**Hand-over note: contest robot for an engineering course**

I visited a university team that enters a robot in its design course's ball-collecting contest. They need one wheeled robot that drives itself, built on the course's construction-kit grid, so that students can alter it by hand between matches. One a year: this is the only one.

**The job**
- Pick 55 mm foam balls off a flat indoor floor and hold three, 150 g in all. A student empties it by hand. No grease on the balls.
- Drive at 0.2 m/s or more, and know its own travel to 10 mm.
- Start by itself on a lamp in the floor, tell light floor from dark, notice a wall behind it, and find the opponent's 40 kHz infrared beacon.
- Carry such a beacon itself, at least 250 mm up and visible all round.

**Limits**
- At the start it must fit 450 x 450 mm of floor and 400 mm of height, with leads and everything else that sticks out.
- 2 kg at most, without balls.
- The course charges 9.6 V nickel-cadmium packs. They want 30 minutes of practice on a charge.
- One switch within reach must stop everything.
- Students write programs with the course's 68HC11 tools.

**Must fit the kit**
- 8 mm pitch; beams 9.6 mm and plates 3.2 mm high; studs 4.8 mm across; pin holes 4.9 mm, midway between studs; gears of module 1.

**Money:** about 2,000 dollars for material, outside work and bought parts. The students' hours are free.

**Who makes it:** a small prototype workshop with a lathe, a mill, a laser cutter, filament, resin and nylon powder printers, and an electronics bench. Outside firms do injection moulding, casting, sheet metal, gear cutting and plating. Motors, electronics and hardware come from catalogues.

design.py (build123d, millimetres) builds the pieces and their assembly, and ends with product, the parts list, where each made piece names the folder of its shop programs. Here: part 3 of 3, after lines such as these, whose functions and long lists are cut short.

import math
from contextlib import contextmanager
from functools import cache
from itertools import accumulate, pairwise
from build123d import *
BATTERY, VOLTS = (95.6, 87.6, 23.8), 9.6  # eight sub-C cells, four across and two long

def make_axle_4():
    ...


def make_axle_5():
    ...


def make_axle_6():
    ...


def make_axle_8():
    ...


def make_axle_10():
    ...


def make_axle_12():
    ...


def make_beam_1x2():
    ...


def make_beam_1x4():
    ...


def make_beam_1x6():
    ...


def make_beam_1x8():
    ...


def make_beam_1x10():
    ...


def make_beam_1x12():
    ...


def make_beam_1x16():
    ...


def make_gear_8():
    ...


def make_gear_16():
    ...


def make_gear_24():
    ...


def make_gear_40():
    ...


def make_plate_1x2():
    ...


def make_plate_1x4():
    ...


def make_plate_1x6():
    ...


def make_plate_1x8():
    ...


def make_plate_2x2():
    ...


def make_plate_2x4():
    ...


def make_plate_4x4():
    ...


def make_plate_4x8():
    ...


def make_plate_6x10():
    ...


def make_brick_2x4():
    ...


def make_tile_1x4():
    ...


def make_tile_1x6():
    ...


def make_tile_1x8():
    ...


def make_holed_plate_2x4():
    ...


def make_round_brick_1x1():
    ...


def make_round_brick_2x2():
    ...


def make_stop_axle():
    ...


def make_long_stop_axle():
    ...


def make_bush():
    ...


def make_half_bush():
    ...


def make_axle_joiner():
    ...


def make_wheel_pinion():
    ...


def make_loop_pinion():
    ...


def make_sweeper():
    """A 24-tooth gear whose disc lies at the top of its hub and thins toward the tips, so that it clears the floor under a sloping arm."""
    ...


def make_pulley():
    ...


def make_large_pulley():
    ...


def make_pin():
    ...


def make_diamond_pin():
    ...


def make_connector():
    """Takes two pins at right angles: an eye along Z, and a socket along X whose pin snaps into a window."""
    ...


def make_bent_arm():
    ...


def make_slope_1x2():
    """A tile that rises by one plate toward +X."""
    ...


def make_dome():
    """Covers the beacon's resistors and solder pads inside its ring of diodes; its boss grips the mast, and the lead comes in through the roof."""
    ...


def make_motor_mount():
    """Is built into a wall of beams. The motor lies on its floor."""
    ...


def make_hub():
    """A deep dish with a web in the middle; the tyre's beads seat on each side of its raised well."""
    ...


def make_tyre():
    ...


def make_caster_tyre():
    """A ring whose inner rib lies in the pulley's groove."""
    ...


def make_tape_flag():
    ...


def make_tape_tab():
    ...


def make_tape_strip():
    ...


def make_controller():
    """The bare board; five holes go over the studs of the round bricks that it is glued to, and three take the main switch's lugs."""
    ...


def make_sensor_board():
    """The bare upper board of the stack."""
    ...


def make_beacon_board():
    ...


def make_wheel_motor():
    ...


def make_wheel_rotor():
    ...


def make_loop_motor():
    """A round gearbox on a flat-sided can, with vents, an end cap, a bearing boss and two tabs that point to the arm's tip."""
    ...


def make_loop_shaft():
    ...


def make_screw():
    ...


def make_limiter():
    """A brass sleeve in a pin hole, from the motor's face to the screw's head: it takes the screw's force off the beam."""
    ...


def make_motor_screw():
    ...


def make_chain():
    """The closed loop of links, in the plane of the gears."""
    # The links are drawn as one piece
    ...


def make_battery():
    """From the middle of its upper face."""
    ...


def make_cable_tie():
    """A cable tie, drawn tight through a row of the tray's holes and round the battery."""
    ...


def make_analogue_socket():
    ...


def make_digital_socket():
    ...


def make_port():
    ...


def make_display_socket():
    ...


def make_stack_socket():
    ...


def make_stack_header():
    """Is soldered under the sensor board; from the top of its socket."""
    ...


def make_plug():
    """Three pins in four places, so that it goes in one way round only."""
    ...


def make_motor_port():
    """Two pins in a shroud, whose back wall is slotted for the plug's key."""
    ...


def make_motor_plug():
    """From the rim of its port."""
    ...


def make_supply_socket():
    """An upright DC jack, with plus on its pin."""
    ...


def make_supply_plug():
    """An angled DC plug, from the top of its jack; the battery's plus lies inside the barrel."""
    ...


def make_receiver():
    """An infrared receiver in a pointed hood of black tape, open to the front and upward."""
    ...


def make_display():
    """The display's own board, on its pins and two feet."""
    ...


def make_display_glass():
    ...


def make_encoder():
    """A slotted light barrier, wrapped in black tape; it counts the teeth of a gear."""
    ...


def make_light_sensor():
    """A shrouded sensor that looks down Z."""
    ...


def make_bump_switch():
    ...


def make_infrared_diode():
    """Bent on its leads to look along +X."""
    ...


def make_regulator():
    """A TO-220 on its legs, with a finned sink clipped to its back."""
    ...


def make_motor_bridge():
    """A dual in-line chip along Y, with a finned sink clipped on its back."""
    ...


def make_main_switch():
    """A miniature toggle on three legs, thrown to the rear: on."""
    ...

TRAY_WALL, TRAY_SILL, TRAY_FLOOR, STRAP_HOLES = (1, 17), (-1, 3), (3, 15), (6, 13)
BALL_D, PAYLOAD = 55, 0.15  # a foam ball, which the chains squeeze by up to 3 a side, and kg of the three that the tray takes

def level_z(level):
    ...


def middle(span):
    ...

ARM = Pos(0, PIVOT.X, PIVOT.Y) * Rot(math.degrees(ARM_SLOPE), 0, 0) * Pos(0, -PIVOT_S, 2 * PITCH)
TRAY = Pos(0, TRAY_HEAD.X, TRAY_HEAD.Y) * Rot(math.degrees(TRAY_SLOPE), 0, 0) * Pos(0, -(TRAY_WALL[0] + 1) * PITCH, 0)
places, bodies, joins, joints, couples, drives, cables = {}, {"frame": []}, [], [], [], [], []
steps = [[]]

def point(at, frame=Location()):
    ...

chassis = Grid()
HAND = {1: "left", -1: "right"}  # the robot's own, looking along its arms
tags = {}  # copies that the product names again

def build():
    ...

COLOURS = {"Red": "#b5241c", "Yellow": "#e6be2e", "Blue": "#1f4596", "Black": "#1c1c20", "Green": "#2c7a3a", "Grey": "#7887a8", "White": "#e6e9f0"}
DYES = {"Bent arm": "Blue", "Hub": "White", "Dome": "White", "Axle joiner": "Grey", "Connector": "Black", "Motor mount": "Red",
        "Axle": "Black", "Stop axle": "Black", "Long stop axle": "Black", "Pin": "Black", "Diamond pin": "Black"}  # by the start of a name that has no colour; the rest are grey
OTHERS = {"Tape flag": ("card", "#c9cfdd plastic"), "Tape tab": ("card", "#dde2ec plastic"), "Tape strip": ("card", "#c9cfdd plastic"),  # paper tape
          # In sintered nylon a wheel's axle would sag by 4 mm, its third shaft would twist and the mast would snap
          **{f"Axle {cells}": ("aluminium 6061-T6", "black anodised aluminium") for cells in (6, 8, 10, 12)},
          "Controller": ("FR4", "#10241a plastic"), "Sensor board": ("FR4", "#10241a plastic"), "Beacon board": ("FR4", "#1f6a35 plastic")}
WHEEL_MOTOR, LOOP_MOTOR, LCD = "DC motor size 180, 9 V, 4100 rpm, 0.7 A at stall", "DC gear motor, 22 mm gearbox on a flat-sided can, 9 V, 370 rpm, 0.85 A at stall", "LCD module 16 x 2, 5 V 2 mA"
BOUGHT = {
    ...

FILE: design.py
    "Port": {"bought": "socket strip 1 x 4, 2.54 mm, 3 A, one place blind", "finish": "black plastic", "grams": 0.4},
    "Display socket": {"bought": "socket strip 2 x 7, 2.54 mm, 3 A", "finish": "black plastic", "grams": 1},
    "Stack socket": {"bought": "socket strip 2 x 6, 2.54 mm, 3 A", "finish": "black plastic", "grams": 0.9},
    "Stack header": {"bought": "pin header 2 x 6, 2.54 mm, 3 A", "finish": "black plastic", "grams": 0.7},
    "Plug": {"bought": "keyed pin plug 1 x 4, 2.54 mm, 3 A, sleeved", "finish": "black plastic", "grams": 0.7},
    "Motor port": {"bought": "shrouded polarised header, 2 poles, 2.54 mm, 3 A", "finish": "black plastic", "grams": 0.4},
    "Motor plug": {"bought": "polarised plug, 2 poles, 2.54 mm, 3 A, sleeved", "finish": "black plastic", "grams": 0.6},
    "Supply socket": {"bought": "upright DC jack 5.5 x 2.1 for a board, 5 A", "finish": "black plastic", "grams": 2},
    "Supply plug": {"bought": "angled DC plug 5.5 x 2.1, 5 A", "finish": "black plastic", "grams": 4},
    "Receiver": {"bought": "infrared receiver 40 kHz, 5 V 3 mA, hooded, on a keyed pin plug", "finish": "black plastic", "grams": 3},
    # One module, drawn as its board and its bezel
    "Display": {"bought": LCD, "finish": "#2f6b3c paint", "grams": 12},
    "Display glass": {"bought": LCD, "finish": "#24262c paint", "grams": 18},
    "Regulator": {"bought": "L7805 regulator TO-220, 5 V 1 A, with clip-on heat sink 21 K/W", "finish": "black plastic", "grams": 5},
    "Motor bridge": {"bought": "L293 motor driver DIP-16, 1 A, with clip-on heat sink 48 K/W", "finish": "#23262f paint", "grams": 2.5},
    "Main switch": {"bought": "miniature toggle switch for a board, 28 V 5 A", "finish": "black plastic", "grams": 4},
    "Encoder": {"bought": "slotted light barrier, 5 V 20 mA", "finish": "black plastic", "grams": 2},
    "Light sensor": {"bought": "shrouded reflective light sensor, 5 V 20 mA", "finish": "black plastic", "grams": 1},
    "Bump switch": {"bought": "lever microswitch, 5 V 0.1 A", "finish": "black plastic", "grams": 2},
    "Infrared diode": {"bought": "infrared diode 5 mm, 940 nm, 100 mA", "finish": "#23222e plastic", "grams": 0.3},
}


def described(piece):
    if piece in BOUGHT:
        return BOUGHT[piece]
    first, _, rest = piece.partition(" ")
    folder = (rest if first in COLOURS else piece).lower().replace(" ", "_")
    dye = first if first in COLOURS else next((colour for start, colour in DYES.items() if piece.startswith(start)), "Grey")
    material, finish = OTHERS.get(piece, ("PA12", f"{COLOURS[dye]} plastic"))
    return {"folder": folder, "material": material, "finish": finish}


def copies(piece, shape):
    return [place * shape for place in places[piece]]


if __name__ == "__main__":
    build()
    assembly = Compound(children=[
        *copies("Axle 4", make_axle_4()),  # Axle 4
        *copies("Axle 5", make_axle_5()),  # Axle 5
        *copies("Axle 6", make_axle_6()),  # Axle 6
        *copies("Axle 8", make_axle_8()),  # Axle 8
        *copies("Axle 10", make_axle_10()),  # Axle 10
        *copies("Axle 12", make_axle_12()),  # Axle 12
        *copies("Axle joiner", make_axle_joiner()),  # Axle joiner
        *copies("Beacon board", make_beacon_board()),  # Beacon board
        *copies("Black beam 1x2", make_beam_1x2()),  # Black beam 1x2
        *copies("Blue beam 1x2", make_beam_1x2()),  # Blue beam 1x2
        *copies("Red beam 1x2", make_beam_1x2()),  # Red beam 1x2
        *copies("Yellow beam 1x2", make_beam_1x2()),  # Yellow beam 1x2
        *copies("Blue beam 1x4", make_beam_1x4()),  # Blue beam 1x4
        *copies("Red beam 1x4", make_beam_1x4()),  # Red beam 1x4
        *copies("Yellow beam 1x4", make_beam_1x4()),  # Yellow beam 1x4
        *copies("Black beam 1x6", make_beam_1x6()),  # Black beam 1x6
        *copies("Red beam 1x6", make_beam_1x6()),  # Red beam 1x6
        *copies("Yellow beam 1x6", make_beam_1x6()),  # Yellow beam 1x6

        *copies("Black beam 1x8", make_beam_1x8()),  # Black beam 1x8
        *copies("Red beam 1x8", make_beam_1x8()),  # Red beam 1x8
        *copies("Yellow beam 1x8", make_beam_1x8()),  # Yellow beam 1x8
        *copies("Black beam 1x10", make_beam_1x10()),  # Black beam 1x10
        *copies("Blue beam 1x10", make_beam_1x10()),  # Blue beam 1x10
        *copies("Red beam 1x10", make_beam_1x10()),  # Red beam 1x10
        *copies("Black beam 1x12", make_beam_1x12()),  # Black beam 1x12
        *copies("Red beam 1x12", make_beam_1x12()),  # Red beam 1x12
        *copies("Yellow beam 1x12", make_beam_1x12()),  # Yellow beam 1x12
        *copies("Black beam 1x16", make_beam_1x16()),  # Black beam 1x16
        *copies("Blue beam 1x16", make_beam_1x16()),  # Blue beam 1x16
        *copies("Red beam 1x16", make_beam_1x16()),  # Red beam 1x16
        *copies("Yellow beam 1x16", make_beam_1x16()),  # Yellow beam 1x16
        *copies("Bent arm", make_bent_arm()),  # Bent arm
        *copies("Red brick 2x4", make_brick_2x4()),  # Red brick 2x4
        *copies("Bush", make_bush()),  # Bush
        *copies("Connector", make_connector()),  # Connector
        *copies("Controller", make_controller()),  # Controller
        *copies("Diamond pin", make_diamond_pin()),  # Diamond pin
        *copies("Dome", make_dome()),  # Dome
        *copies("Gear 8", make_gear_8()),  # Gear 8
        *copies("Gear 16", make_gear_16()),  # Gear 16
        *copies("Gear 24", make_gear_24()),  # Gear 24
        *copies("Gear 40", make_gear_40()),  # Gear 40
        *copies("Half bush", make_half_bush()),  # Half bush
        *copies("Grey holed plate 2x4", make_holed_plate_2x4()),  # Grey holed plate 2x4
        *copies("Hub", make_hub()),  # Hub
        *copies("Large pulley", make_large_pulley()),  # Large pulley
        *copies("Long stop axle", make_long_stop_axle()),  # Long stop axle
        *copies("Loop pinion", make_loop_pinion()),  # Loop pinion
        *copies("Motor mount", make_motor_mount()),  # Motor mount
        *copies("Pin", make_pin()),  # Pin
        *copies("Red plate 1x2", make_plate_1x2()),  # Red plate 1x2
        *copies("Black plate 1x4", make_plate_1x4()),  # Black plate 1x4
        *copies("Red plate 1x4", make_plate_1x4()),  # Red plate 1x4
        *copies("Yellow plate 1x4", make_plate_1x4()),  # Yellow plate 1x4
        *copies("Black plate 1x6", make_plate_1x6()),  # Black plate 1x6
        *copies("Green plate 1x6", make_plate_1x6()),  # Green plate 1x6
        *copies("Red plate 1x6", make_plate_1x6()),  # Red plate 1x6
        *copies("Yellow plate 1x6", make_plate_1x6()),  # Yellow plate 1x6
        *copies("Yellow plate 1x8", make_plate_1x8()),  # Yellow plate 1x8
        *copies("Red plate 2x2", make_plate_2x2()),  # Red plate 2x2
        *copies("Red plate 2x4", make_plate_2x4()),  # Red plate 2x4
        *copies("Yellow plate 2x4", make_plate_2x4()),  # Yellow plate 2x4
        *copies("Yellow plate 4x4", make_plate_4x4()),  # Yellow plate 4x4
        *copies("Red plate 4x8", make_plate_4x8()),  # Red plate 4x8
        *copies("Red plate 6x10", make_plate_6x10()),  # Red plate 6x10
        *copies("Pulley", make_pulley()),  # Pulley
        *copies("Grey round brick 1x1", make_round_brick_1x1()),  # Grey round brick 1x1
        *copies("Yellow round brick 2x2", make_round_brick_2x2()),  # Yellow round brick 2x2
        *copies("Sensor board", make_sensor_board()),  # Sensor board
        *copies("Green slope 1x2", make_slope_1x2()),  # Green slope 1x2
        *copies("Stop axle", make_stop_axle()),  # Stop axle
        *copies("Sweeper", make_sweeper()),  # Sweeper
        *copies("Tape flag", make_tape_flag()),  # Tape flag
        *copies("Tape strip", make_tape_strip()),  # Tape strip
        *copies("Tape tab", make_tape_tab()),  # Tape tab
        *copies("Green tile 1x4", make_tile_1x4()),  # Green tile 1x4
        *copies("Black tile 1x6", make_tile_1x6()),  # Black tile 1x6
        *copies("Green tile 1x8", make_tile_1x8()),  # Green tile 1x8
        *copies("Red tile 1x8", make_tile_1x8()),  # Red tile 1x8
        *copies("Wheel pinion", make_wheel_pinion()),  # Wheel pinion
        *copies("Analogue socket", make_analogue_socket()),  # Analogue socket
        *copies("Battery", make_battery()),  # Battery
        *copies("Bump switch", make_bump_switch()),  # Bump switch
        *copies("Cable tie", make_cable_tie()),  # Cable tie
        *copies("Caster tyre", make_caster_tyre()),  # Caster tyre
        *copies("Chain", make_chain()),  # Chain
        *copies("Digital socket", make_digital_socket()),  # Digital socket
        *copies("Display", make_display()),  # Display
        *copies("Display glass", make_display_glass()),  # Display glass
        *copies("Display socket", make_display_socket()),  # Display socket
        *copies("Encoder", make_encoder()),  # Encoder
        *copies("Infrared diode", make_infrared_diode()),  # Infrared diode
        *copies("Light sensor", make_light_sensor()),  # Light sensor
        *copies("Limiter", make_limiter()),  # Limiter
        *copies("Loop motor", make_loop_motor()),  # Loop motor
        *copies("Loop shaft", make_loop_shaft()),  # Loop shaft
        *copies("Main switch", make_main_switch()),  # Main switch
        *copies("Motor bridge", make_motor_bridge()),  # Motor bridge
        *copies("Motor plug", make_motor_plug()),  # Motor plug
        *copies("Motor port", make_motor_port()),  # Motor port
        *copies("Motor screw", make_motor_screw()),  # Motor screw
        *copies("Plug", make_plug()),  # Plug
        *copies("Port", make_port()),  # Port
        *copies("Receiver", make_receiver()),  # Receiver
        *copies("Regulator", make_regulator()),  # Regulator
        *copies("Screw", make_screw()),  # Screw
        *copies("Stack header", make_stack_header()),  # Stack header
        *copies("Stack socket", make_stack_socket()),  # Stack socket
        *copies("Supply plug", make_supply_plug()),  # Supply plug
        *copies("Supply socket", make_supply_socket()),  # Supply socket
        *copies("Tyre", make_tyre()),  # Tyre
        *copies("Wheel motor", make_wheel_motor()),  # Wheel motor
        *copies("Wheel rotor", make_wheel_rotor()),  # Wheel rotor
    ])

    product = {
        "name": "Figaro, ball-collecting contest robot of construction-kit beams and gears",
        "yearly": 1,  # built once, for one contest
        "pieces": {piece: described(piece) for piece in places},
        "bodies": bodies,
        "joins": joins,
        "joints": joints,
        "couples": couples,
        "drives": drives,
        "rolls": {"along": [0, -1, 0], "wheels": [[f"{hand} wheel", tags[hand, "tyre"]] for hand in HAND.values()] + [["caster wheel", tags["caster tyre"]]]},
        "tools": [{"on": tags["arm"], "at": point((0, 0, 0), ARM), "payload_kg": PAYLOAD / 2},  # one ball between the chains
                  {"on": tags["tray"], "at": point((0, middle(TRAY_FLOOR), level_z(4) + BALL_D / 2), TRAY), "payload_kg": PAYLOAD}],
        "carries": [{"on": [tags["tray"]], "newtons": 10 * PAYLOAD}],
        "cables": cables,
        "order": steps[0],
        "show": [{"move": {"roll": 160, "left loop": -480, "right loop": 480}, "seconds": 2.5, "steady": True},
                 {"move": {"left loop": -960, "right loop": 960}, "seconds": 1.5, "steady": True},
                 {"move": {"roll": 0, "left loop": -720, "right loop": 720}, "seconds": 2}],
        "spec": {"grams": 1550, "volts": VOLTS},
    }
